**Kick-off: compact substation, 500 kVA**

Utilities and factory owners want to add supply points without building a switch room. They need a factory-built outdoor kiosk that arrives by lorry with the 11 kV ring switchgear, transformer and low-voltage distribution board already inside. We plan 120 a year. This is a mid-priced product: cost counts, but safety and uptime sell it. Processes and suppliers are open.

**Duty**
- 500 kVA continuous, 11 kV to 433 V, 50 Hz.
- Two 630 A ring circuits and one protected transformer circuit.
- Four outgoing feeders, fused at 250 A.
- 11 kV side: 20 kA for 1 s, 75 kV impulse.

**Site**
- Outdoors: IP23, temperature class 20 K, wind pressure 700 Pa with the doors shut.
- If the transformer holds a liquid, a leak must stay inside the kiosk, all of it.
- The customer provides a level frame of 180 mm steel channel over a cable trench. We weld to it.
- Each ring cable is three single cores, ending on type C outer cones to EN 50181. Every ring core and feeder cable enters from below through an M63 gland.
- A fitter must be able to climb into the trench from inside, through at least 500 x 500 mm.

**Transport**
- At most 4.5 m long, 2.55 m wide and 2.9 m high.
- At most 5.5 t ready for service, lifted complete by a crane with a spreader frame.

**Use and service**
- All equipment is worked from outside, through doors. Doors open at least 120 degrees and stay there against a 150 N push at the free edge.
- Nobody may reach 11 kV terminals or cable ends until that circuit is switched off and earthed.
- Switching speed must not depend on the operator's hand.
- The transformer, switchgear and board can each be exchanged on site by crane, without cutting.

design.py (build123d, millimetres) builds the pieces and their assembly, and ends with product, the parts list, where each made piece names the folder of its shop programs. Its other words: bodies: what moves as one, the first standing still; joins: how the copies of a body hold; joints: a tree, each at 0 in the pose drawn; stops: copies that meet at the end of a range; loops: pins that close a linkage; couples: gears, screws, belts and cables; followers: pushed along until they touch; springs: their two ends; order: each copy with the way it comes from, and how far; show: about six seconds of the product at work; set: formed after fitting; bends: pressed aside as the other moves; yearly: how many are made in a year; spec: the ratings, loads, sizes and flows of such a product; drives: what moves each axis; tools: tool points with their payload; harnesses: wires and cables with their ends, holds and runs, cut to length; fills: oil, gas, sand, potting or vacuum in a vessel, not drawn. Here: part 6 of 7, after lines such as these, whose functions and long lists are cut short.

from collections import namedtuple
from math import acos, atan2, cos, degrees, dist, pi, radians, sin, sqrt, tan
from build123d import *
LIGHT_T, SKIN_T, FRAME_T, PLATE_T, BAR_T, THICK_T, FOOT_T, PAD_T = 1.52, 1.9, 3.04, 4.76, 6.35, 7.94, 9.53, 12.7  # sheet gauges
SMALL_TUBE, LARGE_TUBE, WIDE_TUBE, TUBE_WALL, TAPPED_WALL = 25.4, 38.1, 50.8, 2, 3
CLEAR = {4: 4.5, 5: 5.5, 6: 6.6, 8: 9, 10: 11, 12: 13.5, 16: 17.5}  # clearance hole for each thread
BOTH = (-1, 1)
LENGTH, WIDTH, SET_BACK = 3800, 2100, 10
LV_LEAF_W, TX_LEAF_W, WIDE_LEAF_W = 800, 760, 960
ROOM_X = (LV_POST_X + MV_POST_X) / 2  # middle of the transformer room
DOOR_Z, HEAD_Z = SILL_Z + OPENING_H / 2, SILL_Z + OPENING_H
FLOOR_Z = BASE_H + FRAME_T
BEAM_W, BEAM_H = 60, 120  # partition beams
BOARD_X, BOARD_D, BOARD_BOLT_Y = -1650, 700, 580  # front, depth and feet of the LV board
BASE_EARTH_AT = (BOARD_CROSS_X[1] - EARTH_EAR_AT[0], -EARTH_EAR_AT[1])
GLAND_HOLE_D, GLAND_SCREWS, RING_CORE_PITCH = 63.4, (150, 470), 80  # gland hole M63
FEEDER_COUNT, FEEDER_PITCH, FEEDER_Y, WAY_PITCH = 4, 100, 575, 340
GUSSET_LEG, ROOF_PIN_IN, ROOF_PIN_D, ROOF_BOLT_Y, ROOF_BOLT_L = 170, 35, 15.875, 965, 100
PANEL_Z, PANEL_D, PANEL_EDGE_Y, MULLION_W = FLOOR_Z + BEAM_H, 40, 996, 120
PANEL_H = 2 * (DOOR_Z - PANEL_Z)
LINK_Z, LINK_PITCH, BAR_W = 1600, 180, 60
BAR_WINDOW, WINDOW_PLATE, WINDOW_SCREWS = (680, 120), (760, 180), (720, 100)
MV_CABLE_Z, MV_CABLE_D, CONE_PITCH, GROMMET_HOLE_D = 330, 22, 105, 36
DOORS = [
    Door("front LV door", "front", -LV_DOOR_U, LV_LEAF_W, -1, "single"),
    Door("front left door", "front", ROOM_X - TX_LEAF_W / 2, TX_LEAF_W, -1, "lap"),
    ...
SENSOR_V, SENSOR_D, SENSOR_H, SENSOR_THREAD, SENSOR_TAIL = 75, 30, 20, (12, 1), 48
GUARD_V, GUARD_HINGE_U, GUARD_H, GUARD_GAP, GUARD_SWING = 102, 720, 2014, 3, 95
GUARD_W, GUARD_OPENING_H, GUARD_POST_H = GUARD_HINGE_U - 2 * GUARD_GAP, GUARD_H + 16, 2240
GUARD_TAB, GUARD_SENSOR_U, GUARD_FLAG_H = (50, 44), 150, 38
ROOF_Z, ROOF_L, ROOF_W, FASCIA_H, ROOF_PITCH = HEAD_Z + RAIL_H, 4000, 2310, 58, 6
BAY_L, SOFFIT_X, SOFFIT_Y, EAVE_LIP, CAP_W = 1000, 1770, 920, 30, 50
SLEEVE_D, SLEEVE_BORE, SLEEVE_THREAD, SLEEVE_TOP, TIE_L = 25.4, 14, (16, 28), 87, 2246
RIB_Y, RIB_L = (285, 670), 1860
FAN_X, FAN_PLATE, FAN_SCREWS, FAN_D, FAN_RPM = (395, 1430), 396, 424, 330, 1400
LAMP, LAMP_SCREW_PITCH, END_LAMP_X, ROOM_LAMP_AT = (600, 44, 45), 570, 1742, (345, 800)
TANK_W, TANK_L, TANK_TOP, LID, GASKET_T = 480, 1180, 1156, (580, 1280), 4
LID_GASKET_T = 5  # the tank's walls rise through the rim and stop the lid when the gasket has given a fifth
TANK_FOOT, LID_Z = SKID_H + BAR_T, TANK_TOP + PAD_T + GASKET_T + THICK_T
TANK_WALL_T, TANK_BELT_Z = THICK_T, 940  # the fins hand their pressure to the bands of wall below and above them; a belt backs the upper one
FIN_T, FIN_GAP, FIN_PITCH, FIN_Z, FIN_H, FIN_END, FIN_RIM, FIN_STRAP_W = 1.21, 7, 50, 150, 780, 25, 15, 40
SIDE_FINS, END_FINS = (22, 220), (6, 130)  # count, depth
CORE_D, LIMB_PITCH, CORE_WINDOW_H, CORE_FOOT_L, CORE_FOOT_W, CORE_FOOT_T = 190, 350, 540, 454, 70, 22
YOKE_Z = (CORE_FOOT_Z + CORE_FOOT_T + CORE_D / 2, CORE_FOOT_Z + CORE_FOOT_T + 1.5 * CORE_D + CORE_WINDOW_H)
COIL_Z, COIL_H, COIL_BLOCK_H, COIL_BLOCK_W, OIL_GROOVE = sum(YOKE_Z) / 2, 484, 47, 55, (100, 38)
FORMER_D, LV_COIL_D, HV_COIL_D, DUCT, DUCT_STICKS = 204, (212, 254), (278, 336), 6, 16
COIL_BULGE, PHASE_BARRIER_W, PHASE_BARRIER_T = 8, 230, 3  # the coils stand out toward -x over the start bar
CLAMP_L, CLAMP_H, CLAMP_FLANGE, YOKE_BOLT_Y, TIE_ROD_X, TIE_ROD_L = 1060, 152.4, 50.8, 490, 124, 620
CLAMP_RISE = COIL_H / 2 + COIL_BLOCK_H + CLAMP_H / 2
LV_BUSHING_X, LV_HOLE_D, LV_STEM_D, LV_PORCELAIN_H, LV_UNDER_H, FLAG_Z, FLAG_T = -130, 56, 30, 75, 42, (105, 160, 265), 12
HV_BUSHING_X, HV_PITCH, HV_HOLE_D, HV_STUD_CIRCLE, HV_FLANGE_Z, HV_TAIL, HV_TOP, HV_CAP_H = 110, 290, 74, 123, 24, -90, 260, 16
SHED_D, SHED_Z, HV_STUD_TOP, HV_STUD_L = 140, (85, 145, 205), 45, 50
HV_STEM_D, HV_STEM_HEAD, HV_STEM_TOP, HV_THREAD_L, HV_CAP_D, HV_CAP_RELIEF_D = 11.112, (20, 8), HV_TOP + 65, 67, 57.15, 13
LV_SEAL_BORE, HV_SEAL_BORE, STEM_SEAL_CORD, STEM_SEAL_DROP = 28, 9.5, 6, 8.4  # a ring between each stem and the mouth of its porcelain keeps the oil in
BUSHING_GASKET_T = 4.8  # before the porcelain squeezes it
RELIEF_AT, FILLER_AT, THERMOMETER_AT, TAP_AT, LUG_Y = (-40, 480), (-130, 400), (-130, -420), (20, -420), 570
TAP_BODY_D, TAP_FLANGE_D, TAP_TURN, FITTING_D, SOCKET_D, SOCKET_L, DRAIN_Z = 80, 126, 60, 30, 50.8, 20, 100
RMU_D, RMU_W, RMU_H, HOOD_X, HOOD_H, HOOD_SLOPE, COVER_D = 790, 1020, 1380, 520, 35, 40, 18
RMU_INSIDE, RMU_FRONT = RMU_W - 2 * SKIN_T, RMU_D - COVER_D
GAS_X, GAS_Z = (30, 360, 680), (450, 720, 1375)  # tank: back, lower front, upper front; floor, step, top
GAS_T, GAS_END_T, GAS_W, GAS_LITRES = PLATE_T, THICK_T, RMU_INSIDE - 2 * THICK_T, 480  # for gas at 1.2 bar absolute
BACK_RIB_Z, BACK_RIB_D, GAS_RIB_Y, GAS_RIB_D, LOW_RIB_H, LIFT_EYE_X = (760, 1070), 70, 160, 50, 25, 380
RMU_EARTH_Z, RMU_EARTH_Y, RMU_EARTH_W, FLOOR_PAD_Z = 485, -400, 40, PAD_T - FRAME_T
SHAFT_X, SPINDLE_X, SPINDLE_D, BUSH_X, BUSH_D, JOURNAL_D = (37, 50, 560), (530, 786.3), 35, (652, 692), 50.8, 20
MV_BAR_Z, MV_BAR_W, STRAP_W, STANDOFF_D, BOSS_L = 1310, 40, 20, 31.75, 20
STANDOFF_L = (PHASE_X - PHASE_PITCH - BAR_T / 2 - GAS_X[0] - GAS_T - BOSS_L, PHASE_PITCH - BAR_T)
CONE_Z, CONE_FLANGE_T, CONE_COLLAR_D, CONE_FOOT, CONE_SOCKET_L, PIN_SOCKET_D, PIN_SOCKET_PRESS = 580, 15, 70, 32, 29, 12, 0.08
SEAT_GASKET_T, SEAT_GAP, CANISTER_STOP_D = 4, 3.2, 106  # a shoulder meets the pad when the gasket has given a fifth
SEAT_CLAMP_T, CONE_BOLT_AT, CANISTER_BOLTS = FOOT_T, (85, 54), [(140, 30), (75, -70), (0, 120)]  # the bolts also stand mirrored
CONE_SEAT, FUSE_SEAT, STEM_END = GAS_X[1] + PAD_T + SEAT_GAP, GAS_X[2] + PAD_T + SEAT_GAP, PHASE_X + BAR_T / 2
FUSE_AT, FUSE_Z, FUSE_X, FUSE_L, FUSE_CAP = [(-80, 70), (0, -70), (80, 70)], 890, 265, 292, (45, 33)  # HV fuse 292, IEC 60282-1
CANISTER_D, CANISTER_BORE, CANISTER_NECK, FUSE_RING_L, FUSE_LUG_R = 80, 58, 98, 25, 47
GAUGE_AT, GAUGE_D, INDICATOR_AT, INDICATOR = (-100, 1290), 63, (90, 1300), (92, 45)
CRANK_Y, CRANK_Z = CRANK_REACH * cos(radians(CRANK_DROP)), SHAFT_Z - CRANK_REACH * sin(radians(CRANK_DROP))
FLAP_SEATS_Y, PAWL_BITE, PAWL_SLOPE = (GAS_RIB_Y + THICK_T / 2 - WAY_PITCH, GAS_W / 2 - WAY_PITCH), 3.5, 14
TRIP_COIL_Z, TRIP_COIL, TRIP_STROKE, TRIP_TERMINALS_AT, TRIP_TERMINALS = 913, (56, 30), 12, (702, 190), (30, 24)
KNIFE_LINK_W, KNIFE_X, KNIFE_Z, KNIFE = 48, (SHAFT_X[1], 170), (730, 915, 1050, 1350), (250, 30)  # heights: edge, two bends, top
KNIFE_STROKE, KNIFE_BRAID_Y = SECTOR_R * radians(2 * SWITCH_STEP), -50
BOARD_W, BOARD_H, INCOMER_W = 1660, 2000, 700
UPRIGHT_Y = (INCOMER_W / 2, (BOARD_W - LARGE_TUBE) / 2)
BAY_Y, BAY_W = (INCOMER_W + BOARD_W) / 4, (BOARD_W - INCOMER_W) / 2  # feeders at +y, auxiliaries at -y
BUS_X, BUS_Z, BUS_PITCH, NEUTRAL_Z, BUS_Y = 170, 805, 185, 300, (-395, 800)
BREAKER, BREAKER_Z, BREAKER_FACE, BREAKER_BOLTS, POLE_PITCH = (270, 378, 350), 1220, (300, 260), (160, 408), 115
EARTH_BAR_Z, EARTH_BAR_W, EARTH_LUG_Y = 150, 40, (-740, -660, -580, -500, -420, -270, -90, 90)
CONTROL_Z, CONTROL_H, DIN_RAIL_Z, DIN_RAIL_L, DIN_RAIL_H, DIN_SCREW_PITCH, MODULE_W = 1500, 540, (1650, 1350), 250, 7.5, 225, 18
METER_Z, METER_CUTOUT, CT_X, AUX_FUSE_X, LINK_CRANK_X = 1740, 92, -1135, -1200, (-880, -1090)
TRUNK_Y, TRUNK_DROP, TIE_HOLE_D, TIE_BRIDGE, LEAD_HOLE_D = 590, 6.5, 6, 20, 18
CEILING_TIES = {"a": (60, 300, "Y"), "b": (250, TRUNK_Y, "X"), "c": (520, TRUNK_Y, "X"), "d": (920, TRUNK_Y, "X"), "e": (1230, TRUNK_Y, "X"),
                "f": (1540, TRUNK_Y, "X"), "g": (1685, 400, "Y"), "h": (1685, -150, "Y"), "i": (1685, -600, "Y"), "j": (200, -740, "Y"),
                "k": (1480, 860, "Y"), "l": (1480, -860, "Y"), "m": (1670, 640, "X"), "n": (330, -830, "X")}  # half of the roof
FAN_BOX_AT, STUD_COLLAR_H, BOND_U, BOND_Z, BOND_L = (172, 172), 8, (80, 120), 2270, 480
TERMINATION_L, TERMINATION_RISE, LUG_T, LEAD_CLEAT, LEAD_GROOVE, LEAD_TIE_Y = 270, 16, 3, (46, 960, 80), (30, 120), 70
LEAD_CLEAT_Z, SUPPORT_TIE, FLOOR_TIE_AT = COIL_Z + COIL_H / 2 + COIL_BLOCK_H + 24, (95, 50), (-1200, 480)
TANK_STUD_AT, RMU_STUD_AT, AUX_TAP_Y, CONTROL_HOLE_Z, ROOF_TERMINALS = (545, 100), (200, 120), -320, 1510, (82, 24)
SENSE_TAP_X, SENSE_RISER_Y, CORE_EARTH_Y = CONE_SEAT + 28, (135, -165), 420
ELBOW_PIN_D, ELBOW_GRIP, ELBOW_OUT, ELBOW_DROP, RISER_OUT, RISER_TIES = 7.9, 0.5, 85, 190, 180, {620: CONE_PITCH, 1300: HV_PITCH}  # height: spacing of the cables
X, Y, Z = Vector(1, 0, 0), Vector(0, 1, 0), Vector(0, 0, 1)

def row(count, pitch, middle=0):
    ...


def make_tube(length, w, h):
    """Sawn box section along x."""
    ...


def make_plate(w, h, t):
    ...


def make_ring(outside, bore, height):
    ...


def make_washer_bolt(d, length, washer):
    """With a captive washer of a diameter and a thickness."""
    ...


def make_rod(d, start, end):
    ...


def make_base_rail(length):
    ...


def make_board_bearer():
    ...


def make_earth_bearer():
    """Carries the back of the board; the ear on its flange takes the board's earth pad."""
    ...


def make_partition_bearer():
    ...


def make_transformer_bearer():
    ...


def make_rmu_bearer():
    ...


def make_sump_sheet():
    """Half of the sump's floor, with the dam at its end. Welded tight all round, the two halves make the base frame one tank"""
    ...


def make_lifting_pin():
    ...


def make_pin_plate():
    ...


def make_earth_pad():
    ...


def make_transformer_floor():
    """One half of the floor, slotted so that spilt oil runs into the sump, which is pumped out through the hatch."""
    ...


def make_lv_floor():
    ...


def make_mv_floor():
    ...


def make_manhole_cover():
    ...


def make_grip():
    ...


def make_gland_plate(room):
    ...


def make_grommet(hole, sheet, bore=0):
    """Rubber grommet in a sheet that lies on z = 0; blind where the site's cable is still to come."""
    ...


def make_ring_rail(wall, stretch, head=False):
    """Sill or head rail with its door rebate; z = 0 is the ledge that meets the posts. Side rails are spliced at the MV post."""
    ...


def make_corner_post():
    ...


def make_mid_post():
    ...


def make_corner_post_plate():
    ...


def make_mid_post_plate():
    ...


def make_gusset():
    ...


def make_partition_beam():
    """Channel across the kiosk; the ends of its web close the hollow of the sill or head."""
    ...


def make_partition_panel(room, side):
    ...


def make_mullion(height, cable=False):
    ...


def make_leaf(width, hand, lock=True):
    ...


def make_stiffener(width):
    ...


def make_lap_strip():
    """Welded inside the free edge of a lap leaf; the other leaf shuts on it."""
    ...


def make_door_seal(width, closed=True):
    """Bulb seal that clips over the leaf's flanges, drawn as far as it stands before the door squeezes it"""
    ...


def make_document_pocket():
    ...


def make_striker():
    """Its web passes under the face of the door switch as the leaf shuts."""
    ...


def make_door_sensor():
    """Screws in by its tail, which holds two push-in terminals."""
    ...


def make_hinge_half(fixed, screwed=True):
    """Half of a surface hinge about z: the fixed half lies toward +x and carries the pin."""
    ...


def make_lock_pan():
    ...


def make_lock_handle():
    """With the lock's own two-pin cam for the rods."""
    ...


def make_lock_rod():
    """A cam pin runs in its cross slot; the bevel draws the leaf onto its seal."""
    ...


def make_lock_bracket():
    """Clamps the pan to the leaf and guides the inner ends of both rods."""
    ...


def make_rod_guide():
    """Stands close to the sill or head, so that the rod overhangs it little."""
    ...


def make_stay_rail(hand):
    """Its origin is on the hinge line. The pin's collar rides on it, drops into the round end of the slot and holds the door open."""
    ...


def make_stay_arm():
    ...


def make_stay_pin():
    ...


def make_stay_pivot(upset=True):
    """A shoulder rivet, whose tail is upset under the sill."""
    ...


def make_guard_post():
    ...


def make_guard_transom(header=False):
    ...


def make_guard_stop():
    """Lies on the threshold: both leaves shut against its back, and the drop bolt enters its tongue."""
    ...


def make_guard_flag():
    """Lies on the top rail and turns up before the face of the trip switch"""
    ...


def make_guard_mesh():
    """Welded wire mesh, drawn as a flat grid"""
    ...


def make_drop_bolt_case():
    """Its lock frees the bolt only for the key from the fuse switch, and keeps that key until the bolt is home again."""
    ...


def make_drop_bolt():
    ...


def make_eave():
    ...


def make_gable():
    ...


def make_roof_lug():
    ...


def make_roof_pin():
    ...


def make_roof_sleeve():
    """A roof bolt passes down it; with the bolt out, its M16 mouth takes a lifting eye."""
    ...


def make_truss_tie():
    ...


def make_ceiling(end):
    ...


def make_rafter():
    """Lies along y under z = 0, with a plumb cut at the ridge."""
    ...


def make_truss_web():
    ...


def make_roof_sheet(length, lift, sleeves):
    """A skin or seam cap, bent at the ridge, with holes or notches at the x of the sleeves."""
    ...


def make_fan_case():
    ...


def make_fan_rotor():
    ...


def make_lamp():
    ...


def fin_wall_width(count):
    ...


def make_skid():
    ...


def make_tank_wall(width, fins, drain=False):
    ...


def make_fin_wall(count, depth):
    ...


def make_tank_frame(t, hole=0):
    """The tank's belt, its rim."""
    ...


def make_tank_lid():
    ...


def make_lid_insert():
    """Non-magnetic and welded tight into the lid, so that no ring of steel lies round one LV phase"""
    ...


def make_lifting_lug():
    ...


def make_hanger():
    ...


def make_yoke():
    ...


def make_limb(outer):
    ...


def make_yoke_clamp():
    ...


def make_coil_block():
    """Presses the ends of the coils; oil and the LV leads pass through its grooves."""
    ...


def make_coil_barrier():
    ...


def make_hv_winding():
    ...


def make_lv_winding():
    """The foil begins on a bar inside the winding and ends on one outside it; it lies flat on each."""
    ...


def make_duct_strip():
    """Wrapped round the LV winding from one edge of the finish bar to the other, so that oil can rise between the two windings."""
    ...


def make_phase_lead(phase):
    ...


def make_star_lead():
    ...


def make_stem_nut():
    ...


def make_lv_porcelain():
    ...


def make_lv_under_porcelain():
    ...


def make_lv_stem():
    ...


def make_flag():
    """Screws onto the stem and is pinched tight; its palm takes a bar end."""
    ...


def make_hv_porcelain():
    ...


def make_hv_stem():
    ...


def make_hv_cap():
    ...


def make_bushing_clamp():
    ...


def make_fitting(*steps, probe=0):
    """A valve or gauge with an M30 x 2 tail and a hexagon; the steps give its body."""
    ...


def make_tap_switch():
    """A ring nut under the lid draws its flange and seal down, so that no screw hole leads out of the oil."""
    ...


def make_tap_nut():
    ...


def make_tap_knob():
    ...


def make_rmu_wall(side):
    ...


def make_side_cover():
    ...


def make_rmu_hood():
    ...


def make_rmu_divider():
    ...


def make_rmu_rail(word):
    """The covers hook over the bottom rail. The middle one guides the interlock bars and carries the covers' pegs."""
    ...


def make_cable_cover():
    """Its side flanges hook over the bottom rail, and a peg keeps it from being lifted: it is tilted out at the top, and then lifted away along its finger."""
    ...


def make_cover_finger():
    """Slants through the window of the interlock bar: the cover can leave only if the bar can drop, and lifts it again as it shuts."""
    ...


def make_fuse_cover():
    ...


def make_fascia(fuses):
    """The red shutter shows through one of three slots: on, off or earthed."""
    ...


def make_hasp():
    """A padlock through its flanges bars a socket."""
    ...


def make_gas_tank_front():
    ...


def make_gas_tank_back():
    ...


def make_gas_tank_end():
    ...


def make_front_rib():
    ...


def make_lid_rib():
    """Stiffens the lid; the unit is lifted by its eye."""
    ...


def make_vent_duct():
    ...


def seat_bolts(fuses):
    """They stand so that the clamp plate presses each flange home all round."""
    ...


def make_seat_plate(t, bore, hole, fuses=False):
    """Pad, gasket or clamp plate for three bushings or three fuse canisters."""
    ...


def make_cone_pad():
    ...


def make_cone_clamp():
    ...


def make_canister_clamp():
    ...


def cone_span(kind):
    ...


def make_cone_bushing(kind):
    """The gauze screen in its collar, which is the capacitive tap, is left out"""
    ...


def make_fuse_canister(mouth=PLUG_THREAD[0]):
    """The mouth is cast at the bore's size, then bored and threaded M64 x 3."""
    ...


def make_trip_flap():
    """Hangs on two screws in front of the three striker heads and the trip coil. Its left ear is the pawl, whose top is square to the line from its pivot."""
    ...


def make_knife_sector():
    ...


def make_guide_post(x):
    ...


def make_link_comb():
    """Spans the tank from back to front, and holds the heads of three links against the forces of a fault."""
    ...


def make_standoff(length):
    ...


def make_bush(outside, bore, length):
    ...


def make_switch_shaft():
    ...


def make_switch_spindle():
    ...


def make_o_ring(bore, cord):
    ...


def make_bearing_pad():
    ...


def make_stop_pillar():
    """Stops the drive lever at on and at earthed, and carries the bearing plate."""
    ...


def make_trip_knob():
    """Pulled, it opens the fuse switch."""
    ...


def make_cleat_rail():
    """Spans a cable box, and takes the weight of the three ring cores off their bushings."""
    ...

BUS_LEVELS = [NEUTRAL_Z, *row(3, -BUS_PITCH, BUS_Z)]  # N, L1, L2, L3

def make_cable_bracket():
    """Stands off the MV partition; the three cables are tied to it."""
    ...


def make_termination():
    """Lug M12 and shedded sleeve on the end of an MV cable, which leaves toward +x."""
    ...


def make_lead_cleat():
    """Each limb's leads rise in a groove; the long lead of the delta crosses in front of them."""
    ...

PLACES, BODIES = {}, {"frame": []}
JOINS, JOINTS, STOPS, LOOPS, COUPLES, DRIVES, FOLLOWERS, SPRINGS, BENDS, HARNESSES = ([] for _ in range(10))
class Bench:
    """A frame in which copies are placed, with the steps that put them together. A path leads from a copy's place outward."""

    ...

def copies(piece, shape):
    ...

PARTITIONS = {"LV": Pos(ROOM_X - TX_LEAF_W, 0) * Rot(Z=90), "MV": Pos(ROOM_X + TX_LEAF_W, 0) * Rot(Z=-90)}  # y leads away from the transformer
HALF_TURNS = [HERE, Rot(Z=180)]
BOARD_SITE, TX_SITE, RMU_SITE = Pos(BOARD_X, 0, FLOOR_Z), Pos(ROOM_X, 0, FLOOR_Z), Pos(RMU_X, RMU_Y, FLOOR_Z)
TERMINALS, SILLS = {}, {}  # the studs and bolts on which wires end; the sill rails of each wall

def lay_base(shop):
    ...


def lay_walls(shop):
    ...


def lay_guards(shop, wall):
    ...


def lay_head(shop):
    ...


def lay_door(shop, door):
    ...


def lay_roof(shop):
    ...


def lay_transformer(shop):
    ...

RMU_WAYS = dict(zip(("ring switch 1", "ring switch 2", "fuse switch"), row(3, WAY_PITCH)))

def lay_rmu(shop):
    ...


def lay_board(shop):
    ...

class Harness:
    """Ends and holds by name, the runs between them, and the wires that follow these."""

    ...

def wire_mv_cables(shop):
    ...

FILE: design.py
def wire_rmu(unit):
    """The capacitive tap of each bushing feeds its way's voltage indicator; the screens of the three elbows and the knife go to earth; the trip coil has two terminals in the hood."""
    cover, stuck, face, step = {"cover": "grey sleeve"}, {"by": "glue", "on": "Gas tank front-1"}, GAS_X[2] + 4, GAS_Z[1] - 4  # adhesive clips
    for k, (name, middle) in enumerate(RMU_WAYS.items()):
        way, fused = unit.at(Pos(0, middle)), name == "fuse switch"
        loom, riser = Harness(f"{name} indicator", after="Gas gauge-1"), SENSE_RISER_Y[fused]
        spots = [((SENSE_TAP_X + 70, 0, step), X), ((GAS_X[2] - 50, riser, step), X), ((face, riser, step + 70), Z), ((face, riser, step + 200), Z), ((face, riser, step + 310), Z)]
        spots += [((face, y, step + 360), Y) for y in (-90, 50) if fused] + [((face, SENSE_RISER_Y[0], step + 510), Z)]
        clips = [loom.hold(f"clip {n}", way, *spot, **stuck) for n, spot in enumerate(spots, 1)]
        loom.run(*clips[:2], slack=14, **cover)
        loom.run(clips[1], way.point(face + 8, riser, step - 8), clips[2], slack=6, **cover)
        for before, after, (_, a), (_, b) in zip(clips[2:], clips[3:], spots[2:], spots[3:]):
            loom.run(before, after, slack=2 if a == b else 22, **cover)
        terminals = (RMU_D - 25, INDICATOR_AT[0] + 25, INDICATOR_AT[1] - INDICATOR[1] / 2)
        loom.run(clips[-1], loom.end("indicator", way, f"Voltage indicator-{k + 1}", "ferrule", terminals, -Z, Y, pitch=6), slack=44, **cover)
        for n, (y, colour) in enumerate(zip(row(3, CONE_PITCH), ("brown", "black", "grey")), 1):
            bushing = f"Cone A bushing-{n}" if fused else f"Cone C bushing-{3 * k + n}"
            loom.run(loom.end(f"tap{n}", way, bushing, "spade 2.8", (SENSE_TAP_X, y, CONE_Z + CONE_COLLAR_D / 2), Z, Y), clips[0], slack=22)
            loom.wire(f"SENSE {k + 1} L{n}", f"0.75 mm2 {colour}", 0.01, f"tap{n}.1", f"indicator.{n}")
        y, z = seat_bolts(False)[-1]
        loom.run(loom.end("earth", way, TERMINALS[name], "ring M8", (CONE_SEAT + CONE_FLANGE_T + SEAT_CLAMP_T, y, CONE_Z + z), Z, X), clips[0], slack=25)
        loom.wire("PE", "0.75 mm2 green-yellow", 0, "earth.1", "indicator.4")

    screens, plug = Harness("Screen earths", after="Elbow-3"), cone_span("A")[0] + ELBOW_OUT
    bar = GAS_X[1] + PAD_T + BAR_T
    twist = screens.hold("twist", unit, (bar + 10, WAY_PITCH, RMU_EARTH_Z - 60), Z)
    screens.run(twist, screens.end("bar", unit, TERMINALS["screens"], "ring M12", (bar, WAY_PITCH, RMU_EARTH_Z), -Z, X), slack=1)
    for k, y in enumerate(row(3, CONE_PITCH, WAY_PITCH), 1):
        screens.run(screens.end(f"elbow{k}", unit, f"Elbow-{k}", "lead", (plug - 20, y, CONE_Z - ELBOW_DROP + 10), -X), twist, slack=30)
        screens.wire("PE", "6 mm2 green-yellow flex", 0, f"elbow{k}.1", "bar.1")

    braid, way, z = Harness("Knife earth", after="Earth knife-1"), unit.at(Pos(0, WAY_PITCH)), KNIFE_Z[0] + KNIFE[1] / 2
    braid.end("knife", way, "Earth knife-1", "weld", (KNIFE_X[1], KNIFE_BRAID_Y, z), -X)
    braid.end("tank", way, "Gas tank back-1", "solder", (GAS_X[0] + GAS_T, KNIFE_BRAID_Y - 80, z - KNIFE_STROKE / 2), X)  # silver brazed
    braid.run("knife", "tank", slack=30)
    braid.wire("PE", "16 mm2 green-yellow flex", 0, "knife.1", "tank.1")

    trip, clamp = Harness("Trip coil leads", after="Trip terminals-1"), FUSE_SEAT + CONE_FLANGE_T + SEAT_CLAMP_T
    out = (-Y).rotate(Axis.X, 30)
    trip.end("coil", way, "Trip coil-1", "ferrule", Vector(clamp + 10, 0, TRIP_COIL_Z) + out * (TRIP_COIL[0] / 2), out, X, pitch=6)
    trip.end("hood", Bench(PLACES["Trip terminals"][0]), "Trip terminals-1", "ferrule", (0, 30, 0), Y, X, pitch=8)
    clips = [trip.hold(f"clip {z:.0f}", way, (TRIP_TERMINALS_AT[0], FLAP_SEATS_Y[0] + 4, z), Z, by="glue", on="Front rib-2") for z in row(3, 180, CRANK_Z)]
    trip.run("coil", trip.hold("clamp", way, (clamp + 4, -125, FUSE_Z - 10), Y, by="glue", on="Canister clamp-1"), slack=6, **cover)
    trip.run("clamp", way.point(clamp + 3, FLAP_SEATS_Y[0] + 12, FUSE_Z - 5), clips[0], slack=6, **cover)
    trip.run(*clips, slack=2, **cover)
    trip.run(clips[-1], "hood", slack=8, **cover)
    trip.wire("N", "0.75 mm2 blue", 0.5, "coil.1", "hood.1")
    trip.wire("TRIP", "0.75 mm2 red", 0.5, "coil.2", "hood.2")


def wire_roof(shop):
    """One trunk under the ceiling, from the LV board to fans, lamps and switches."""
    loom, cover = Harness("Fans, lamps and switches", pulled_in=True), {"cover": "grey sleeve"}
    fans, lamps = [], []
    for half, (turn, room) in enumerate(zip(HALF_TURNS, ("MV", "LV"))):
        ceiling = shop.at(turn * Pos(0, 0, ROOF_Z + SKIN_T))
        tie = {key: loom.hold(room + key, ceiling, (x, y, -TRUNK_DROP), X if along == "X" else Y, tie=f"{'End' if x > BAY_L else 'Middle'} ceiling-{half + 1}")
               for key, (x, y, along) in CEILING_TIES.items()}
        beam = shop.at(PARTITIONS[room] * Pos(-TRUNK_Y, 0, 2 * DOOR_Z - FLOOR_Z - BEAM_H / 2))
        loom.run(tie["a"], tie["b"], slack=45, **cover)
        loom.run(tie["b"], tie["c"], beam.point(0, -25, 0), beam.point(0, BEAM_W, 0), tie["d"], tie["e"], tie["f"], slack=5, **cover)
        for start, end, slack in (("f", "g", 30), ("e", "k", 40), ("i", "l", 25), ("f", "m", 6), ("j", "n", 16)):
            loom.run(tie[start], tie[end], slack=slack, **cover)
        loom.run(tie["g"], tie["h"], tie["i"], slack=5, **cover)
        for end, start in ((0, "b"), (1, "g")):
            k = 2 * half + end + 1
            lamp = ceiling.at(Pos(END_LAMP_X, 0) * Rot(Z=-90) if end else Pos(*ROOM_LAMP_AT))
            fans.append(loom.end(f"fan{k}", ceiling.at(Pos(FAN_X[end], 0)), f"Fan case-{k}", "ferrule", (*FAN_BOX_AT, -1.5), -Z, X, pitch=8))
            lamps.append(loom.end(f"lamp{k}", lamp, f"Lamp-{k}", "ferrule", (-(LAMP[0] - 70) / 2, 0, -24), -X, Y, pitch=8))
            loom.run(tie[start], fans[-1], slack=130, **cover)
            loom.run(tie["f" if end else "b"], lamps[-1], slack=130, **cover)
    loom.run("LVa", "MVa", slack=10, **cover)
    for start, end in (("LVa", "MVj"), ("MVa", "LVj")):
        loom.run(start, end, slack=25, **cover)
    switches = []
    for k, place in enumerate(PLACES["Door sensor"], 1):
        seat = shop.at(place)
        switches.append(loom.end(f"switch{k}", seat, f"Door sensor-{k}", "ferrule", (0, 0, -SENSOR_TAIL), -Z, X, pitch=6))
        nearest = min(loom.entry["holds"], key=lambda name: dist(loom.spots[name], loom.spots[switches[-1]]))
        loom.run(nearest, seat.point(0, 0, -SENSOR_TAIL - 30), switches[-1], slack=10, **cover)
    lid = shop.at(Pos(ROOM_X + THERMOMETER_AT[0], THERMOMETER_AT[1], FLOOR_Z + LID_Z + SOCKET_L))
    loom.run("LVc", loom.end("oil", lid, "Thermometer-1", "ferrule", (0, -50, 65), -Y, Z, pitch=6), slack=140, **cover)
    loom.run("MVh", loom.end("rmu", shop.at(PLACES["Trip terminals"][0]), "Trip terminals-1", "ferrule", (0, -6, 0), -Y, X, pitch=8), slack=60, **cover)
    loom.end("roof", shop.at(PLACES["Roof terminals"][0]), "Roof terminals-1", "ferrule", (0, -6, 0), -Y, X, pitch=8)
    loom.run("roof", "LVe", slack=110, **cover)

    def chain(ends, pin):
        return [f"{end}.{pin}" for end in sorted(ends, key=loom.spots.get)]

    doors, trips = switches[:-2], [*switches[-2:], "oil"]
    loom.wire("FANS", "1.5 mm2 brown", 1.6, "roof.1", *chain(fans, 1))
    loom.wire("N", "1.5 mm2 blue", 1.6, "roof.5", *chain(fans, 2))
    loom.wire("PE", "1.5 mm2 green-yellow", 0, "roof.8", *chain(fans, 3))
    loom.wire("AUX L2", "0.75 mm2 black", 0.2, "roof.2", *chain(doors, 1))
    loom.wire("LAMPS", "0.75 mm2 orange", 0.2, *chain(doors + lamps, 2))
    loom.wire("N", "0.75 mm2 blue", 0.7, "roof.6", *chain([*lamps, "rmu"], 1))
    loom.wire("AUX L3", "0.75 mm2 grey", 1, "roof.3", *chain(trips, 1))
    loom.wire("TRIP", "0.75 mm2 red", 1, "roof.4", *chain([*trips, "rmu"], 2))
    loom.wire("COIL", "0.75 mm2 white", 0.1, "roof.7", "oil.3")


def wire_hv_leads(tank):
    """Paper-covered leads in the oil: the delta to the three bushings, and six taps of each winding to the tap switch."""
    limbs, skin, cleat = row(3, LIMB_PITCH), HV_COIL_D[1] / 2, LEAD_CLEAT_Z
    front = CORE_D / 2 + COIL_BLOCK_W + LEAD_CLEAT[0]
    out = front - LEAD_GROOVE[0] + TRUNK_DROP
    for k, y in enumerate(limbs):
        delta, taps = (Harness(f"{word} leads {'ABC'[k]}", after="@tank lid") for word in ("Delta", "Tap"))
        for name, limb, angle, drop in (("start", k, 30, 115), ("finish", (k + 1) % 3, -40, 190)):
            way = X.rotate(Axis.Z, angle)
            delta.end(name, tank, f"HV winding-{limb + 1}", "weld", Vector(0, limbs[limb], cleat - drop) + way * skin, way)
        delta.end("stem", tank, f"HV stem-{k + 1}", "solder", (HV_BUSHING_X, row(3, HV_PITCH)[k], LID_Z + HV_TAIL - HV_STEM_HEAD[1]), -Z)
        delta.hold("tie", tank, (out - 2, y + LEAD_TIE_Y, cleat), Z, tie="Lead cleat-1")
        delta.run("start", "tie", slack=20)
        delta.run("tie", tank.point(out + 2, y + LEAD_TIE_Y, cleat + LEAD_CLEAT[2]), "stem", slack=10)
        if limb:
            delta.run("finish", tank.point(out + 8, limbs[limb] + way.Y * 190, cleat - drop), tank.point(out + 8, y + LEAD_TIE_Y, cleat - drop), "tie", slack=-10)
        else:
            lands = [delta.hold(f"land {n}", tank, (front + 3, at, cleat - 30), Y, by="glue", on="Lead cleat-1") for n, at in enumerate((-400, -220, -60, 130, 290), 1)]
            delta.run("finish", tank.point(out, limbs[0] - 135, cleat - drop + 30), tank.point(front + 4, limbs[0] - 110, cleat - 60), lands[0], slack=10)
            delta.run(*lands, slack=1)
            delta.run(lands[-1], tank.point(front + 8, y, cleat - 70), tank.point(front - 10, y + LEAD_TIE_Y - 15, cleat - 80), "tie", slack=12)
        delta.wire(f"MV L{k + 1}", "6 mm2 brown", 15.2, "start.1", "stem.1", "finish.1")
        level, terminal = cleat + 70 + 30 * k, LID_Z - 135 + 35 * k
        taps.end("coil", tank, f"HV winding-{k + 1}", "weld", (skin, y, COIL_Z), X.rotate(Axis.Y, -45), Y, pitch=5)
        taps.end("switch", tank, "Tap switch-1", "solder", (TAP_AT[0] + TAP_BODY_D / 2, TAP_AT[1], terminal), X, Y, pitch=5)
        taps.run("coil", taps.hold("tie", tank, (out, y, cleat), Z, tie="Lead cleat-1"), slack=12, cover="tape")
        taps.run("tie", tank.point(out + 12, y - 25, level), tank.point(out + 12, TAP_AT[1] + 30, level + 40), tank.point(out - 25, TAP_AT[1], terminal), "switch", slack=10, cover="tape")
        for n in range(1, 7):
            taps.wire(f"TAP {'ABC'[k]}{n}", "4 mm2 brown", 15.2 if n in (3, 4) else 0, f"coil.{n}", f"switch.{n}")
    strap = Harness("Core earth", after="Lead cleat-1")  # the one bond from the core to its frame
    strap.run(strap.end("core", tank, "Yoke-2", "weld", (0, CORE_EARTH_Y, YOKE_Z[1] + CORE_D / 2), Z),
              strap.end("frame", tank, "Yoke clamp-4", "weld", (-TIE_ROD_X, CORE_EARTH_Y, COIL_Z + CLAMP_RISE + CLAMP_H / 2), Z), slack=70)
    strap.wire("PE", "16 mm2 brown flex", 0, "core.1", "frame.1")


def wire_controls(board):
    loom, cover, face = Harness("Controls", after="Meter-1"), {"cover": "grey sleeve"}, LARGE_TUBE
    front, rear = (loom.hold(name, board, (x, -BAY_Y, CONTROL_HOLE_Z), X) for name, x in (("front", face - 22), ("rear", face + 70)))
    loom.run(front, rear, slack=2, **cover)
    for name, piece, z in (("mains", "Control breaker", 45), ("mcb", "Control breaker", -45), ("contactor", "Fan contactor", -45), ("thermostat", "Thermostat", -45),
                           ("hygrostat", "Hygrostat", -45), ("strip", "Terminal strip", 30), ("heater", "Heater", 70)):
        seat = Bench(PLACES[piece][0])
        round_it = [seat.point(-22, -70, -90), seat.point(-22, -70, 90), seat.point(-22, 0, 100)] if name == "mains" else []
        loom.run(front, *round_it, loom.end(name, seat, f"{piece}-1", "ferrule", (-22, 0, z), (Z * z).normalized(), Y, pitch=MODULE_W if piece == "Control breaker" else 6), slack=22, **cover)
    loom.run(rear, loom.end("roof", Bench(PLACES["Roof terminals"][0]), "Roof terminals-1", "ferrule", (0, 30, 0), Y, X, pitch=8), slack=60, **cover)
    ties = [loom.hold(f"tie {k}", board, (SUPPORT_TIE[0], 5.5 - UPRIGHT_Y[0] - face / 2, z + SUPPORT_TIE[1]), Z, tie="Bar support-1") for k, z in enumerate(BUS_LEVELS)]
    loom.run(rear, ties[1], slack=60, **cover)
    loom.run(*ties[1:], ties[0], slack=3, **cover)
    loom.run(ties[0], loom.end("neutral", board, TERMINALS["neutral tap"], "ring M6", (BUS_X, AUX_TAP_Y, NEUTRAL_Z), Z, -X), slack=35, **cover)
    top = loom.hold("top", board, (BOARD_D / 2, 0, BOARD_H - 6), X, tie="Board top-1")
    meter = loom.hold("behind meter", board, (160, 0, METER_Z), X)
    loom.run(rear, meter, slack=80, **cover)
    loom.run(meter, loom.end("meter", Bench(PLACES["Meter"][0]), "Meter-1", "ferrule", (0, 60, 0), Y, X, pitch=7), slack=3)
    loom.run(meter, top, slack=50, **cover)
    loom.run(rear, loom.end("trip", board, "Breaker-1", "ferrule", (90, -150, BREAKER_Z + BREAKER[2]), Z, Y, pitch=8), slack=160, **cover)
    for k, colour in enumerate(("brown", "black", "grey"), 1):
        loom.run(top, loom.end(f"ct{k}", Bench(PLACES["Current transformer"][k - 1]), f"Current transformer-{k}", "ferrule", (0, 0, 45), Z, Y, pitch=16), slack=50, cover="twisted")
        loom.run(meter, loom.end(f"fuse{k}", Bench(PLACES["Bar fuse"][k - 1]), f"Bar fuse-{k}", "ferrule", (0, 0, 70), Z, Y), slack=50, **cover)
        loom.wire(f"L{k}", f"2.5 mm2 {colour}", 2, f"fuse{k}.1", f"mains.{k}")
        loom.wire(f"AUX L{k}", f"0.75 mm2 {colour}", 0.1, f"mcb.{k}", f"meter.{k}")
        for n in (1, 2):
            loom.wire(f"CT{k} S{n}", "2.5 mm2 white", 4.2, f"ct{k}.{n}", f"meter.{2 + 2 * k + n}")
    loom.wire("AUX L1", "1.5 mm2 brown", 1.6, "mcb.1", "contactor.1")
    loom.wire("COIL", "0.75 mm2 red", 0.1, "thermostat.2", "contactor.3", "roof.7")
    loom.wire("FANS", "1.5 mm2 brown", 1.6, "contactor.2", "roof.1")
    loom.wire("AUX L2", "0.75 mm2 black", 0.5, "mcb.2", "hygrostat.1", "roof.2")
    loom.wire("HEAT", "0.75 mm2 red", 0.3, "hygrostat.2", "heater.1")
    loom.wire("AUX L3", "0.75 mm2 grey", 1, "mcb.3", "thermostat.1", "roof.3")
    loom.wire("TRIP", "0.75 mm2 red", 0.2, "roof.4", "trip.1")
    for n, pin in enumerate(("neutral.1", "roof.5", "roof.6", "contactor.4", "heater.2", "meter.4", "trip.2"), 1):  # terminals 1 to 7 are bridged, and 10 to 12
        loom.wire("N", f"{(2.5, 1.5, 0.75)[min(n, 3) - 1]} mm2 blue", 1.8 if n < 3 else 0.3, f"strip.{n}", pin)
    loom.run(ties[0], loom.end("earth", board, TERMINALS["earth bar feet"][1], "ring M6", (face + BAR_T, -UPRIGHT_Y[0], EARTH_BAR_Z), Z, X), slack=10)
    for n, pin in enumerate(("earth.1", "roof.8", "heater.3"), 10):
        loom.wire("PE", "1.5 mm2 green-yellow", 0, f"strip.{n}", pin)


def wire_earths(board, tank, rmu):
    """From the earth bar to the neutral, to the base, and by the transformer to the ring main unit."""
    def earth(name, after):
        lead = Harness(name, after=after)
        lead.wire("PE", "70 mm2 green-yellow flex", 0, "a.1", "b.1")
        return lead

    def through(room, *depths):
        return [Bench(PARTITIONS[room]).point(TRUNK_Y, v, FLOOR_Z + BEAM_H / 2) for v in depths]

    base, neutral, transformer, ring = (earth(f"{name} earth", "@LV board") for name in ("Base", "Neutral", "Transformer", "RMU"))
    for lead, y, bolt in zip((base, neutral, transformer), EARTH_LUG_Y[-3:], TERMINALS["earth bar"]):
        lead.end("a", board, bolt, "ring M12", (LARGE_TUBE + BAR_T, y, EARTH_BAR_Z), Z, X)
    base.end("b", board, TERMINALS["base"], "ring M12", (BASE_EARTH_AT[0] - BOARD_X, BASE_EARTH_AT[1], FLOOR_PAD_Z), -X, Z)
    base.run("a", board.point(110, -300, 230), board.point(260, -450, 90), board.point(435, -570, 30), "b", slack=35)
    neutral.end("b", board, TERMINALS["neutral"][0], "ring M12", (BUS_X, POLE_PITCH, NEUTRAL_Z), Z, -X)
    neutral.run("a", board.point(65, -80, 380), board.point(110, 10, 460), board.point(155, POLE_PITCH - 10, 400), "b", slack=20)
    for lead, end, side, stud in zip((transformer, ring), "ba", BOTH, TERMINALS["tank"]):
        lead.stud(end, tank, stud, (side * TANK_W / 2, -side * TANK_STUD_AT[0], TANK_STUD_AT[1]), X * side, Y * side)
    tie = transformer.hold("tie", board, (FLOOR_TIE_AT[0] - BOARD_X, FLOOR_TIE_AT[1], 8), X, tie="LV floor-1")
    transformer.run("a", board.point(120, 130, 230), board.point(280, 380, 70), tie, slack=60)
    transformer.run(tie, board.point(BOARD_D - 30, TRUNK_Y - 20, 55), *through("LV", 10, -30), tank.point(-420, 440, TANK_STUD_AT[1]), tank.point(-290, 450, TANK_STUD_AT[1]), "b", slack=25)
    ring.stud("b", rmu, TERMINALS["RMU"], (RMU_STUD_AT[0], -RMU_INSIDE / 2, RMU_STUD_AT[1]), Y, -X)
    ring.run("a", tank.point(290, -450, TANK_STUD_AT[1]), tank.point(420, -440, TANK_STUD_AT[1]), *through("MV", -30, BEAM_W), "b", slack=60)


def fans(turns):
    return {drive["joint"]: 360 * turns for drive in DRIVES}


def mate(piece, name, point, way=Z):
    seat = Bench(PLACES[piece][0])
    return [f"{piece}-1", name, seat.point(*point), seat.way(way)]


def leaves(walls, *kinds):
    return [door.name for door in DOORS if door.wall in walls and door.kind in kinds]


def locks(walls):
    return [f"{name} lock" for name in leaves(walls, "single", "pair")]


SHOP, SHOWN = Bench(), ("front", "MV")
lay_base(SHOP)
lay_walls(SHOP)
lay_transformer(SHOP)
lay_rmu(SHOP)
lay_board(SHOP)
lay_head(SHOP)
for each in DOORS:
    lay_door(SHOP, each)
for each in ("front", "back"):
    lay_guards(SHOP, each)
lay_roof(SHOP)
wire_hv_leads(SHOP.at(TX_SITE))
wire_mv_cables(SHOP)
wire_rmu(SHOP.at(RMU_SITE))
wire_controls(SHOP.at(BOARD_SITE))
wire_earths(*map(SHOP.at, (BOARD_SITE, TX_SITE, RMU_SITE)))
wire_roof(SHOP)

if __name__ == "__main__":
    assembly = Compound(children=[
        # Base and floors
        *copies("Base side rail", make_base_rail(LENGTH)),  # Base side rail
        *copies("Base end rail", make_base_rail(WIDTH)),  # Base end rail
        *copies("Board bearer", make_board_bearer()),  # Board bearer
        *copies("Earth bearer", make_earth_bearer()),  # Earth bearer
        *copies("Partition bearer", make_partition_bearer()),  # Partition bearer
        *copies("Transformer bearer", make_transformer_bearer()),  # Transformer bearer
        *copies("RMU bearer", make_rmu_bearer()),  # RMU bearer
        *copies("Sump sheet", make_sump_sheet()),  # Sump sheet
        *copies("Lifting pin", make_lifting_pin()),  # Lifting pin
        *copies("Pin plate", make_pin_plate()),  # Pin plate
        *copies("Earth pad", make_earth_pad()),  # Earth pad
        *copies("Transformer floor", make_transformer_floor()),  # Transformer floor
        *copies("LV floor", make_lv_floor()),  # LV floor
        *copies("MV floor", make_mv_floor()),  # MV floor
        *copies("Manhole cover", make_manhole_cover()),  # Manhole cover
        *copies("Grip", make_grip()),  # Grip
        *copies("LV gland plate", make_gland_plate("LV")),  # LV gland plate
        *copies("MV gland plate", make_gland_plate("MV")),  # MV gland plate
        # Frame and partitions
        *copies("Front long sill", make_ring_rail("front", "left")),  # Front long sill
        *copies("Front short sill", make_ring_rail("front", "right")),  # Front short sill
        *copies("Back long sill", make_ring_rail("back", "right")),  # Back long sill
        *copies("Back short sill", make_ring_rail("back", "left")),  # Back short sill
        *copies("End sill", make_ring_rail("MV", "whole")),  # End sill
        *copies("Front long head", make_ring_rail("front", "left", head=True)),  # Front long head
        *copies("Front short head", make_ring_rail("front", "right", head=True)),  # Front short head
        *copies("Back long head", make_ring_rail("back", "right", head=True)),  # Back long head
        *copies("Back short head", make_ring_rail("back", "left", head=True)),  # Back short head
        *copies("End head", make_ring_rail("MV", "whole", head=True)),  # End head
        *copies("Gusset", make_gusset()),  # Gusset
        *copies("Partition beam", make_partition_beam()),  # Partition beam
        *copies("Corner post", make_corner_post()),  # Corner post
        *copies("Mid post", make_mid_post()),  # Mid post
        *copies("Corner post plate", make_corner_post_plate()),  # Corner post plate
        *copies("Mid post plate", make_mid_post_plate()),  # Mid post plate
        *copies("LV partition left", make_partition_panel("LV", -1)),  # LV partition left
        *copies("LV partition right", make_partition_panel("LV", 1)),  # LV partition right
        *copies("MV partition left", make_partition_panel("MV", -1)),  # MV partition left
        *copies("MV partition right", make_partition_panel("MV", 1)),  # MV partition right
        *copies("Long mullion", make_mullion(PANEL_H, cable=True)),  # Long mullion
        *copies("Lower mullion", make_mullion(LINK_Z - BAR_WINDOW[1] / 2 - PANEL_Z)),  # Lower mullion
        *copies("Upper mullion", make_mullion(PANEL_Z + PANEL_H - LINK_Z - BAR_WINDOW[1] / 2)),  # Upper mullion
        *copies("Cable bracket", make_cable_bracket()),  # Cable bracket
        *copies("Blind grommet", make_grommet(GLAND_HOLE_D, FRAME_T)),  # Blind grommet
        *copies("Partition blank", make_grommet(GLAND_HOLE_D, LIGHT_T)),  # Partition blank
        *copies("Cable grommet", make_grommet(GROMMET_HOLE_D, LIGHT_T, MV_CABLE_D)),  # Cable grommet
        *copies("Beam grommet", make_grommet(GROMMET_HOLE_D, FRAME_T, MV_CABLE_D)),  # Beam grommet
        # Doors, locks and guards
        *copies("Leaf 760 lap", make_leaf(TX_LEAF_W, -1, lock=False)),  # Leaf 760 lap
        *copies("Leaf 760 right", make_leaf(TX_LEAF_W, 1)),  # Leaf 760 right
        *copies("Leaf 800 left", make_leaf(LV_LEAF_W, -1)),  # Leaf 800 left
        *copies("Leaf 800 right", make_leaf(LV_LEAF_W, 1)),  # Leaf 800 right
        *copies("Leaf 960 lap", make_leaf(WIDE_LEAF_W, -1, lock=False)),  # Leaf 960 lap
        *copies("Leaf 960 left", make_leaf(WIDE_LEAF_W, -1)),  # Leaf 960 left
        *copies("Leaf 960 right", make_leaf(WIDE_LEAF_W, 1)),  # Leaf 960 right
        *copies("Stiffener 760", make_stiffener(TX_LEAF_W)),  # Stiffener 760
        *copies("Stiffener 800", make_stiffener(LV_LEAF_W)),  # Stiffener 800
        *copies("Stiffener 960", make_stiffener(WIDE_LEAF_W)),  # Stiffener 960
        *copies("Lap strip", make_lap_strip()),  # Lap strip
        *copies("Document pocket", make_document_pocket()),  # Document pocket
        *copies("Striker", make_striker()),  # Striker
        *copies("Rod guide", make_rod_guide()),  # Rod guide
        *copies("Stay rail left", make_stay_rail(-1)),  # Stay rail left
        *copies("Stay rail right", make_stay_rail(1)),  # Stay rail right
        *copies("Stay arm", make_stay_arm()),  # Stay arm
        *copies("Stay pin", make_stay_pin()),  # Stay pin
        *copies("Stay pivot", make_stay_pivot()),  # Stay pivot
        *copies("Door seal 760", make_door_seal(TX_LEAF_W)),  # Door seal 760
        *copies("Door seal 760 lap", make_door_seal(TX_LEAF_W, closed=False)),  # Door seal 760 lap
        *copies("Door seal 800", make_door_seal(LV_LEAF_W)),  # Door seal 800
        *copies("Door seal 960", make_door_seal(WIDE_LEAF_W)),  # Door seal 960
        *copies("Door seal 960 lap", make_door_seal(WIDE_LEAF_W, closed=False)),  # Door seal 960 lap
        *copies("Hinge base", make_hinge_half(True)),  # Hinge base
        *copies("Hinge flap", make_hinge_half(False)),  # Hinge flap
        *copies("Lock pan", make_lock_pan()),  # Lock pan
        *copies("Lock handle", make_lock_handle()),  # Lock handle
        *copies("Lock rod", make_lock_rod()),  # Lock rod
        *copies("Lock bracket", make_lock_bracket()),  # Lock bracket
        *copies("Door sensor", make_door_sensor()),  # Door sensor
        *copies("Guard post", make_guard_post()),  # Guard post
        *copies("Guard threshold", make_guard_transom()),  # Guard threshold
        *copies("Guard header", make_guard_transom(header=True)),  # Guard header
        *copies("Guard stop", make_guard_stop()),  # Guard stop
        *copies("Guard stile", make_tube(GUARD_H, SMALL_TUBE, SMALL_TUBE)),  # Guard stile
        *copies("Guard rail", make_tube(GUARD_W - 2 * SMALL_TUBE, SMALL_TUBE, SMALL_TUBE)),  # Guard rail
        *copies("Guard tab", make_plate(*GUARD_TAB, FRAME_T)),  # Guard tab
        *copies("Guard flag", make_guard_flag()),  # Guard flag
        *copies("Guard mesh", make_guard_mesh()),  # Guard mesh
        *copies("Guard hinge base", make_hinge_half(True, screwed=False)),  # Guard hinge base
        *copies("Guard hinge flap", make_hinge_half(False, screwed=False)),  # Guard hinge flap
        *copies("Drop bolt case", make_drop_bolt_case()),  # Drop bolt case
        *copies("Drop bolt", make_drop_bolt()),  # Drop bolt
        # Roof and fans
        *copies("Roof lug", make_roof_lug()),  # Roof lug
        *copies("Eave", make_eave()),  # Eave
        *copies("Gable", make_gable()),  # Gable
        *copies("Middle ceiling", make_ceiling(False)),  # Middle ceiling
        *copies("End ceiling", make_ceiling(True)),  # End ceiling
        *copies("Truss web", make_truss_web()),  # Truss web
        *copies("Middle roof skin", make_roof_sheet(BAY_L, 0, [BAY_L / 2])),  # Middle roof skin
        *copies("End roof skin", make_roof_sheet(BAY_L, 0, [-BAY_L / 2])),  # End roof skin
        *copies("Seam cap", make_roof_sheet(CAP_W, SKIN_T, [])),  # Seam cap
        *copies("Sleeve seam cap", make_roof_sheet(CAP_W, SKIN_T, [0])),  # Sleeve seam cap
        *copies("Long rib", make_tube(RIB_L, SMALL_TUBE, SMALL_TUBE)),  # Long rib
        *copies("Cross rib", make_tube(2 * RIB_Y[0] - SMALL_TUBE, SMALL_TUBE, SMALL_TUBE)),  # Cross rib
        *copies("Inner rib", make_tube(RIB_Y[1] - RIB_Y[0] - SMALL_TUBE, SMALL_TUBE, SMALL_TUBE)),  # Inner rib
        *copies("Outer rib", make_tube(RIB_L / 2 - RIB_Y[1] - SMALL_TUBE / 2, SMALL_TUBE, SMALL_TUBE)),  # Outer rib
        *copies("Truss tie", make_truss_tie()),  # Truss tie
        *copies("Rafter", make_rafter()),  # Rafter
        *copies("Middle purlin", make_tube(BAY_L - WIDE_TUBE, LARGE_TUBE, SMALL_TUBE)),  # Middle purlin
        *copies("End purlin", make_tube(BAY_L - WIDE_TUBE / 2 - SKIN_T, LARGE_TUBE, SMALL_TUBE)),  # End purlin
        *copies("Roof pin", make_roof_pin()),  # Roof pin
        *copies("Roof sleeve", make_roof_sleeve()),  # Roof sleeve
        *copies("Roof bolt", make_washer_bolt(12, ROOF_BOLT_L, (SLEEVE_D, 2))),  # Roof bolt
        *copies("Fan case", make_fan_case()),  # Fan case
        *copies("Fan rotor", make_fan_rotor()),  # Fan rotor
        *copies("Lamp", make_lamp()),  # Lamp
        # Transformer
        *copies("Skid", make_skid()),  # Skid
        *copies("Tank floor", make_plate(TANK_W + 20, TANK_L + 20, BAR_T)),  # Tank floor
        *copies("Tank side", make_tank_wall(TANK_L, SIDE_FINS)),  # Tank side
        *copies("Tank end", make_tank_wall(TANK_W - 2 * TANK_WALL_T, END_FINS)),  # Tank end

        *copies("Tank drain end", make_tank_wall(TANK_W - 2 * TANK_WALL_T, END_FINS, drain=True)),  # Tank drain end
        *copies("Tank belt", make_tank_frame(PAD_T)),  # Tank belt
        *copies("Tank rim", make_tank_frame(PAD_T, 10)),  # Tank rim
        *copies("Tank lid", make_tank_lid()),  # Tank lid
        *copies("Lid insert", make_lid_insert()),  # Lid insert
        *copies("Lifting lug", make_lifting_lug()),  # Lifting lug
        *copies("Hanger", make_hanger()),  # Hanger
        *copies("Side fin strap", make_plate(fin_wall_width(SIDE_FINS[0]) - FIN_END, FIN_STRAP_W, FRAME_T)),  # Side fin strap
        *copies("End fin strap", make_plate(fin_wall_width(END_FINS[0]) - FIN_END, FIN_STRAP_W, FRAME_T)),  # End fin strap
        *copies("Side fin wall", make_fin_wall(*SIDE_FINS)),  # Side fin wall
        *copies("End fin wall", make_fin_wall(*END_FINS)),  # End fin wall
        *copies("Lid gasket", make_tank_frame(LID_GASKET_T, CLEAR[10])),  # Lid gasket
        *copies("LV gasket", make_ring(100, LV_HOLE_D - 2, BUSHING_GASKET_T)),  # LV gasket
        *copies("HV gasket", make_ring(104, HV_HOLE_D - 4, BUSHING_GASKET_T)),  # HV gasket
        *copies("Pipe socket", make_ring(SOCKET_D, FITTING_D, SOCKET_L)),  # Pipe socket
        *copies("Yoke", make_yoke()),  # Yoke
        *copies("Outer limb", make_limb(outer=True)),  # Outer limb
        *copies("Middle limb", make_limb(outer=False)),  # Middle limb
        *copies("Yoke clamp", make_yoke_clamp()),  # Yoke clamp
        *copies("Core foot", make_plate(CORE_FOOT_L, CORE_FOOT_W, CORE_FOOT_T)),  # Core foot
        *copies("Coil block", make_coil_block()),  # Coil block
        *copies("Lead cleat", make_lead_cleat()),  # Lead cleat
        *copies("Coil former", make_ring(LV_COIL_D[0], FORMER_D, COIL_H)),  # Coil former
        *copies("Coil barrier", make_coil_barrier()),  # Coil barrier
        *copies("Phase barrier", make_plate(PHASE_BARRIER_W, COIL_H, PHASE_BARRIER_T)),  # Phase barrier
        *copies("LV winding", make_lv_winding()),  # LV winding
        *copies("HV winding", make_hv_winding()),  # HV winding
        *copies("Duct strip", make_duct_strip()),  # Duct strip
        *copies("Phase lead A", make_phase_lead(0)),  # Phase lead A
        *copies("Phase lead B", make_phase_lead(1)),  # Phase lead B
        *copies("Phase lead C", make_phase_lead(2)),  # Phase lead C
        *copies("Star lead", make_star_lead()),  # Star lead
        *copies("LV porcelain", make_lv_porcelain()),  # LV porcelain
        *copies("LV under porcelain", make_lv_under_porcelain()),  # LV under porcelain
        *copies("HV porcelain", make_hv_porcelain()),  # HV porcelain
        *copies("LV stem", make_lv_stem()),  # LV stem
        *copies("Flag", make_flag()),  # Flag
        *copies("HV stem", make_hv_stem()),  # HV stem
        *copies("HV cap", make_hv_cap()),  # HV cap
        *copies("Bushing clamp", make_bushing_clamp()),  # Bushing clamp
        *copies("LV stem seal", make_o_ring(LV_SEAL_BORE, STEM_SEAL_CORD)),  # LV stem seal
        *copies("HV stem seal", make_o_ring(HV_SEAL_BORE, STEM_SEAL_CORD)),  # HV stem seal
        *copies("Stem nut", make_stem_nut()),  # Stem nut
        *copies("Bushing stud", make_rod(10, -HV_STUD_L, 0)),  # Bushing stud
        *copies("Tie rod", make_rod(12, -TIE_ROD_L, 0)),  # Tie rod
        *copies("Drain valve", make_fitting((36, 45), (46, 70))),  # Drain valve
        *copies("Relief valve", make_fitting((36, 30), (64, 62))),  # Relief valve
        *copies("Filler", make_fitting((38, 110), (50, 135))),  # Filler
        *copies("Thermometer", make_fitting((22, 45), (100, 85), probe=150)),  # Thermometer
        *copies("Tap switch", make_tap_switch()),  # Tap switch
        *copies("Tap knob", make_tap_knob()),  # Tap knob
        *copies("Tap nut", make_tap_nut()),  # Tap nut
        *copies("Termination", make_termination()),  # Termination
        # Ring main unit
        *copies("RMU left wall", make_rmu_wall(-1)),  # RMU left wall
        *copies("RMU right wall", make_rmu_wall(1)),  # RMU right wall
        *copies("RMU hood", make_rmu_hood()),  # RMU hood
        *copies("RMU divider", make_rmu_divider()),  # RMU divider
        *copies("RMU side cover", make_side_cover()),  # RMU side cover
        *copies("Cable cover", make_cable_cover()),  # Cable cover
        *copies("Fuse cover", make_fuse_cover()),  # Fuse cover
        *copies("Ring fascia", make_fascia(fuses=False)),  # Ring fascia
        *copies("Fuse fascia", make_fascia(fuses=True)),  # Fuse fascia
        *copies("Hasp", make_hasp()),  # Hasp
        *copies("RMU bottom rail", make_rmu_rail("bottom")),  # RMU bottom rail
        *copies("RMU middle rail", make_rmu_rail("middle")),  # RMU middle rail
        *copies("RMU top rail", make_rmu_rail("top")),  # RMU top rail
        *copies("Cleat rail", make_cleat_rail()),  # Cleat rail
        *copies("Cover finger", make_cover_finger()),  # Cover finger
        *copies("Gas tank front", make_gas_tank_front()),  # Gas tank front
        *copies("Gas tank back", make_gas_tank_back()),  # Gas tank back
        *copies("Gas tank end", make_gas_tank_end()),  # Gas tank end
        *copies("Gas tank lid", make_plate(GAS_X[2] - GAS_X[0], GAS_W, GAS_T)),  # Gas tank lid
        *copies("Gas tank rib", make_plate(BACK_RIB_D, GAS_W, THICK_T)),  # Gas tank rib
        *copies("Front rib", make_front_rib()),  # Front rib
        *copies("Lid rib", make_lid_rib()),  # Lid rib
        *copies("Vent duct", make_vent_duct()),  # Vent duct
        *copies("Cone pad", make_cone_pad()),  # Cone pad
        *copies("Cone clamp", make_cone_clamp()),  # Cone clamp
        *copies("Canister pad", make_seat_plate(PAD_T, CANISTER_NECK + 2, 8, fuses=True)),  # Canister pad
        *copies("Canister clamp", make_canister_clamp()),  # Canister clamp
        *copies("Bearing pad", make_bearing_pad()),  # Bearing pad
        *copies("Rear bush", make_bush(STANDOFF_D, JOURNAL_D, SHAFT_X[1] - GAS_X[0] - GAS_T - 0.5)),  # Rear bush
        *copies("Stop pillar", make_stop_pillar()),  # Stop pillar
        *copies("Short guide post", make_guide_post(KNIFE_X[0])),  # Short guide post
        *copies("Long guide post", make_guide_post(KNIFE_X[1])),  # Long guide post
        *copies("Switch spindle", make_switch_spindle()),  # Switch spindle
        *copies("Knife sector", make_knife_sector()),  # Knife sector
        *copies("Trip flap", make_trip_flap()),  # Trip flap
        *copies("Trip knob", make_trip_knob()),  # Trip knob
        *copies("Standoff boss", make_ring(STANDOFF_D, 10, BOSS_L)),  # Standoff boss
        *copies("Short standoff", make_standoff(STANDOFF_L[0])),  # Short standoff
        *copies("Long standoff", make_standoff(STANDOFF_L[1])),  # Long standoff
        *copies("Switch shaft", make_switch_shaft()),  # Switch shaft
        *copies("Link comb", make_link_comb()),  # Link comb
        *copies("Front bush", make_bush(BUSH_D, SPINDLE_D, BUSH_X[1] - BUSH_X[0])),  # Front bush
        *copies("Cone gasket", make_seat_plate(SEAT_GASKET_T, CONE_COLLAR_D + 2, CLEAR[8])),  # Cone gasket
        *copies("Canister gasket", make_seat_plate(SEAT_GASKET_T, CANISTER_STOP_D + 1, CLEAR[8], fuses=True)),  # Canister gasket
        *copies("Cone A bushing", make_cone_bushing("A")),  # Cone A bushing
        *copies("Cone C bushing", make_cone_bushing("C")),  # Cone C bushing
        *copies("Fuse canister", make_fuse_canister()),  # Fuse canister
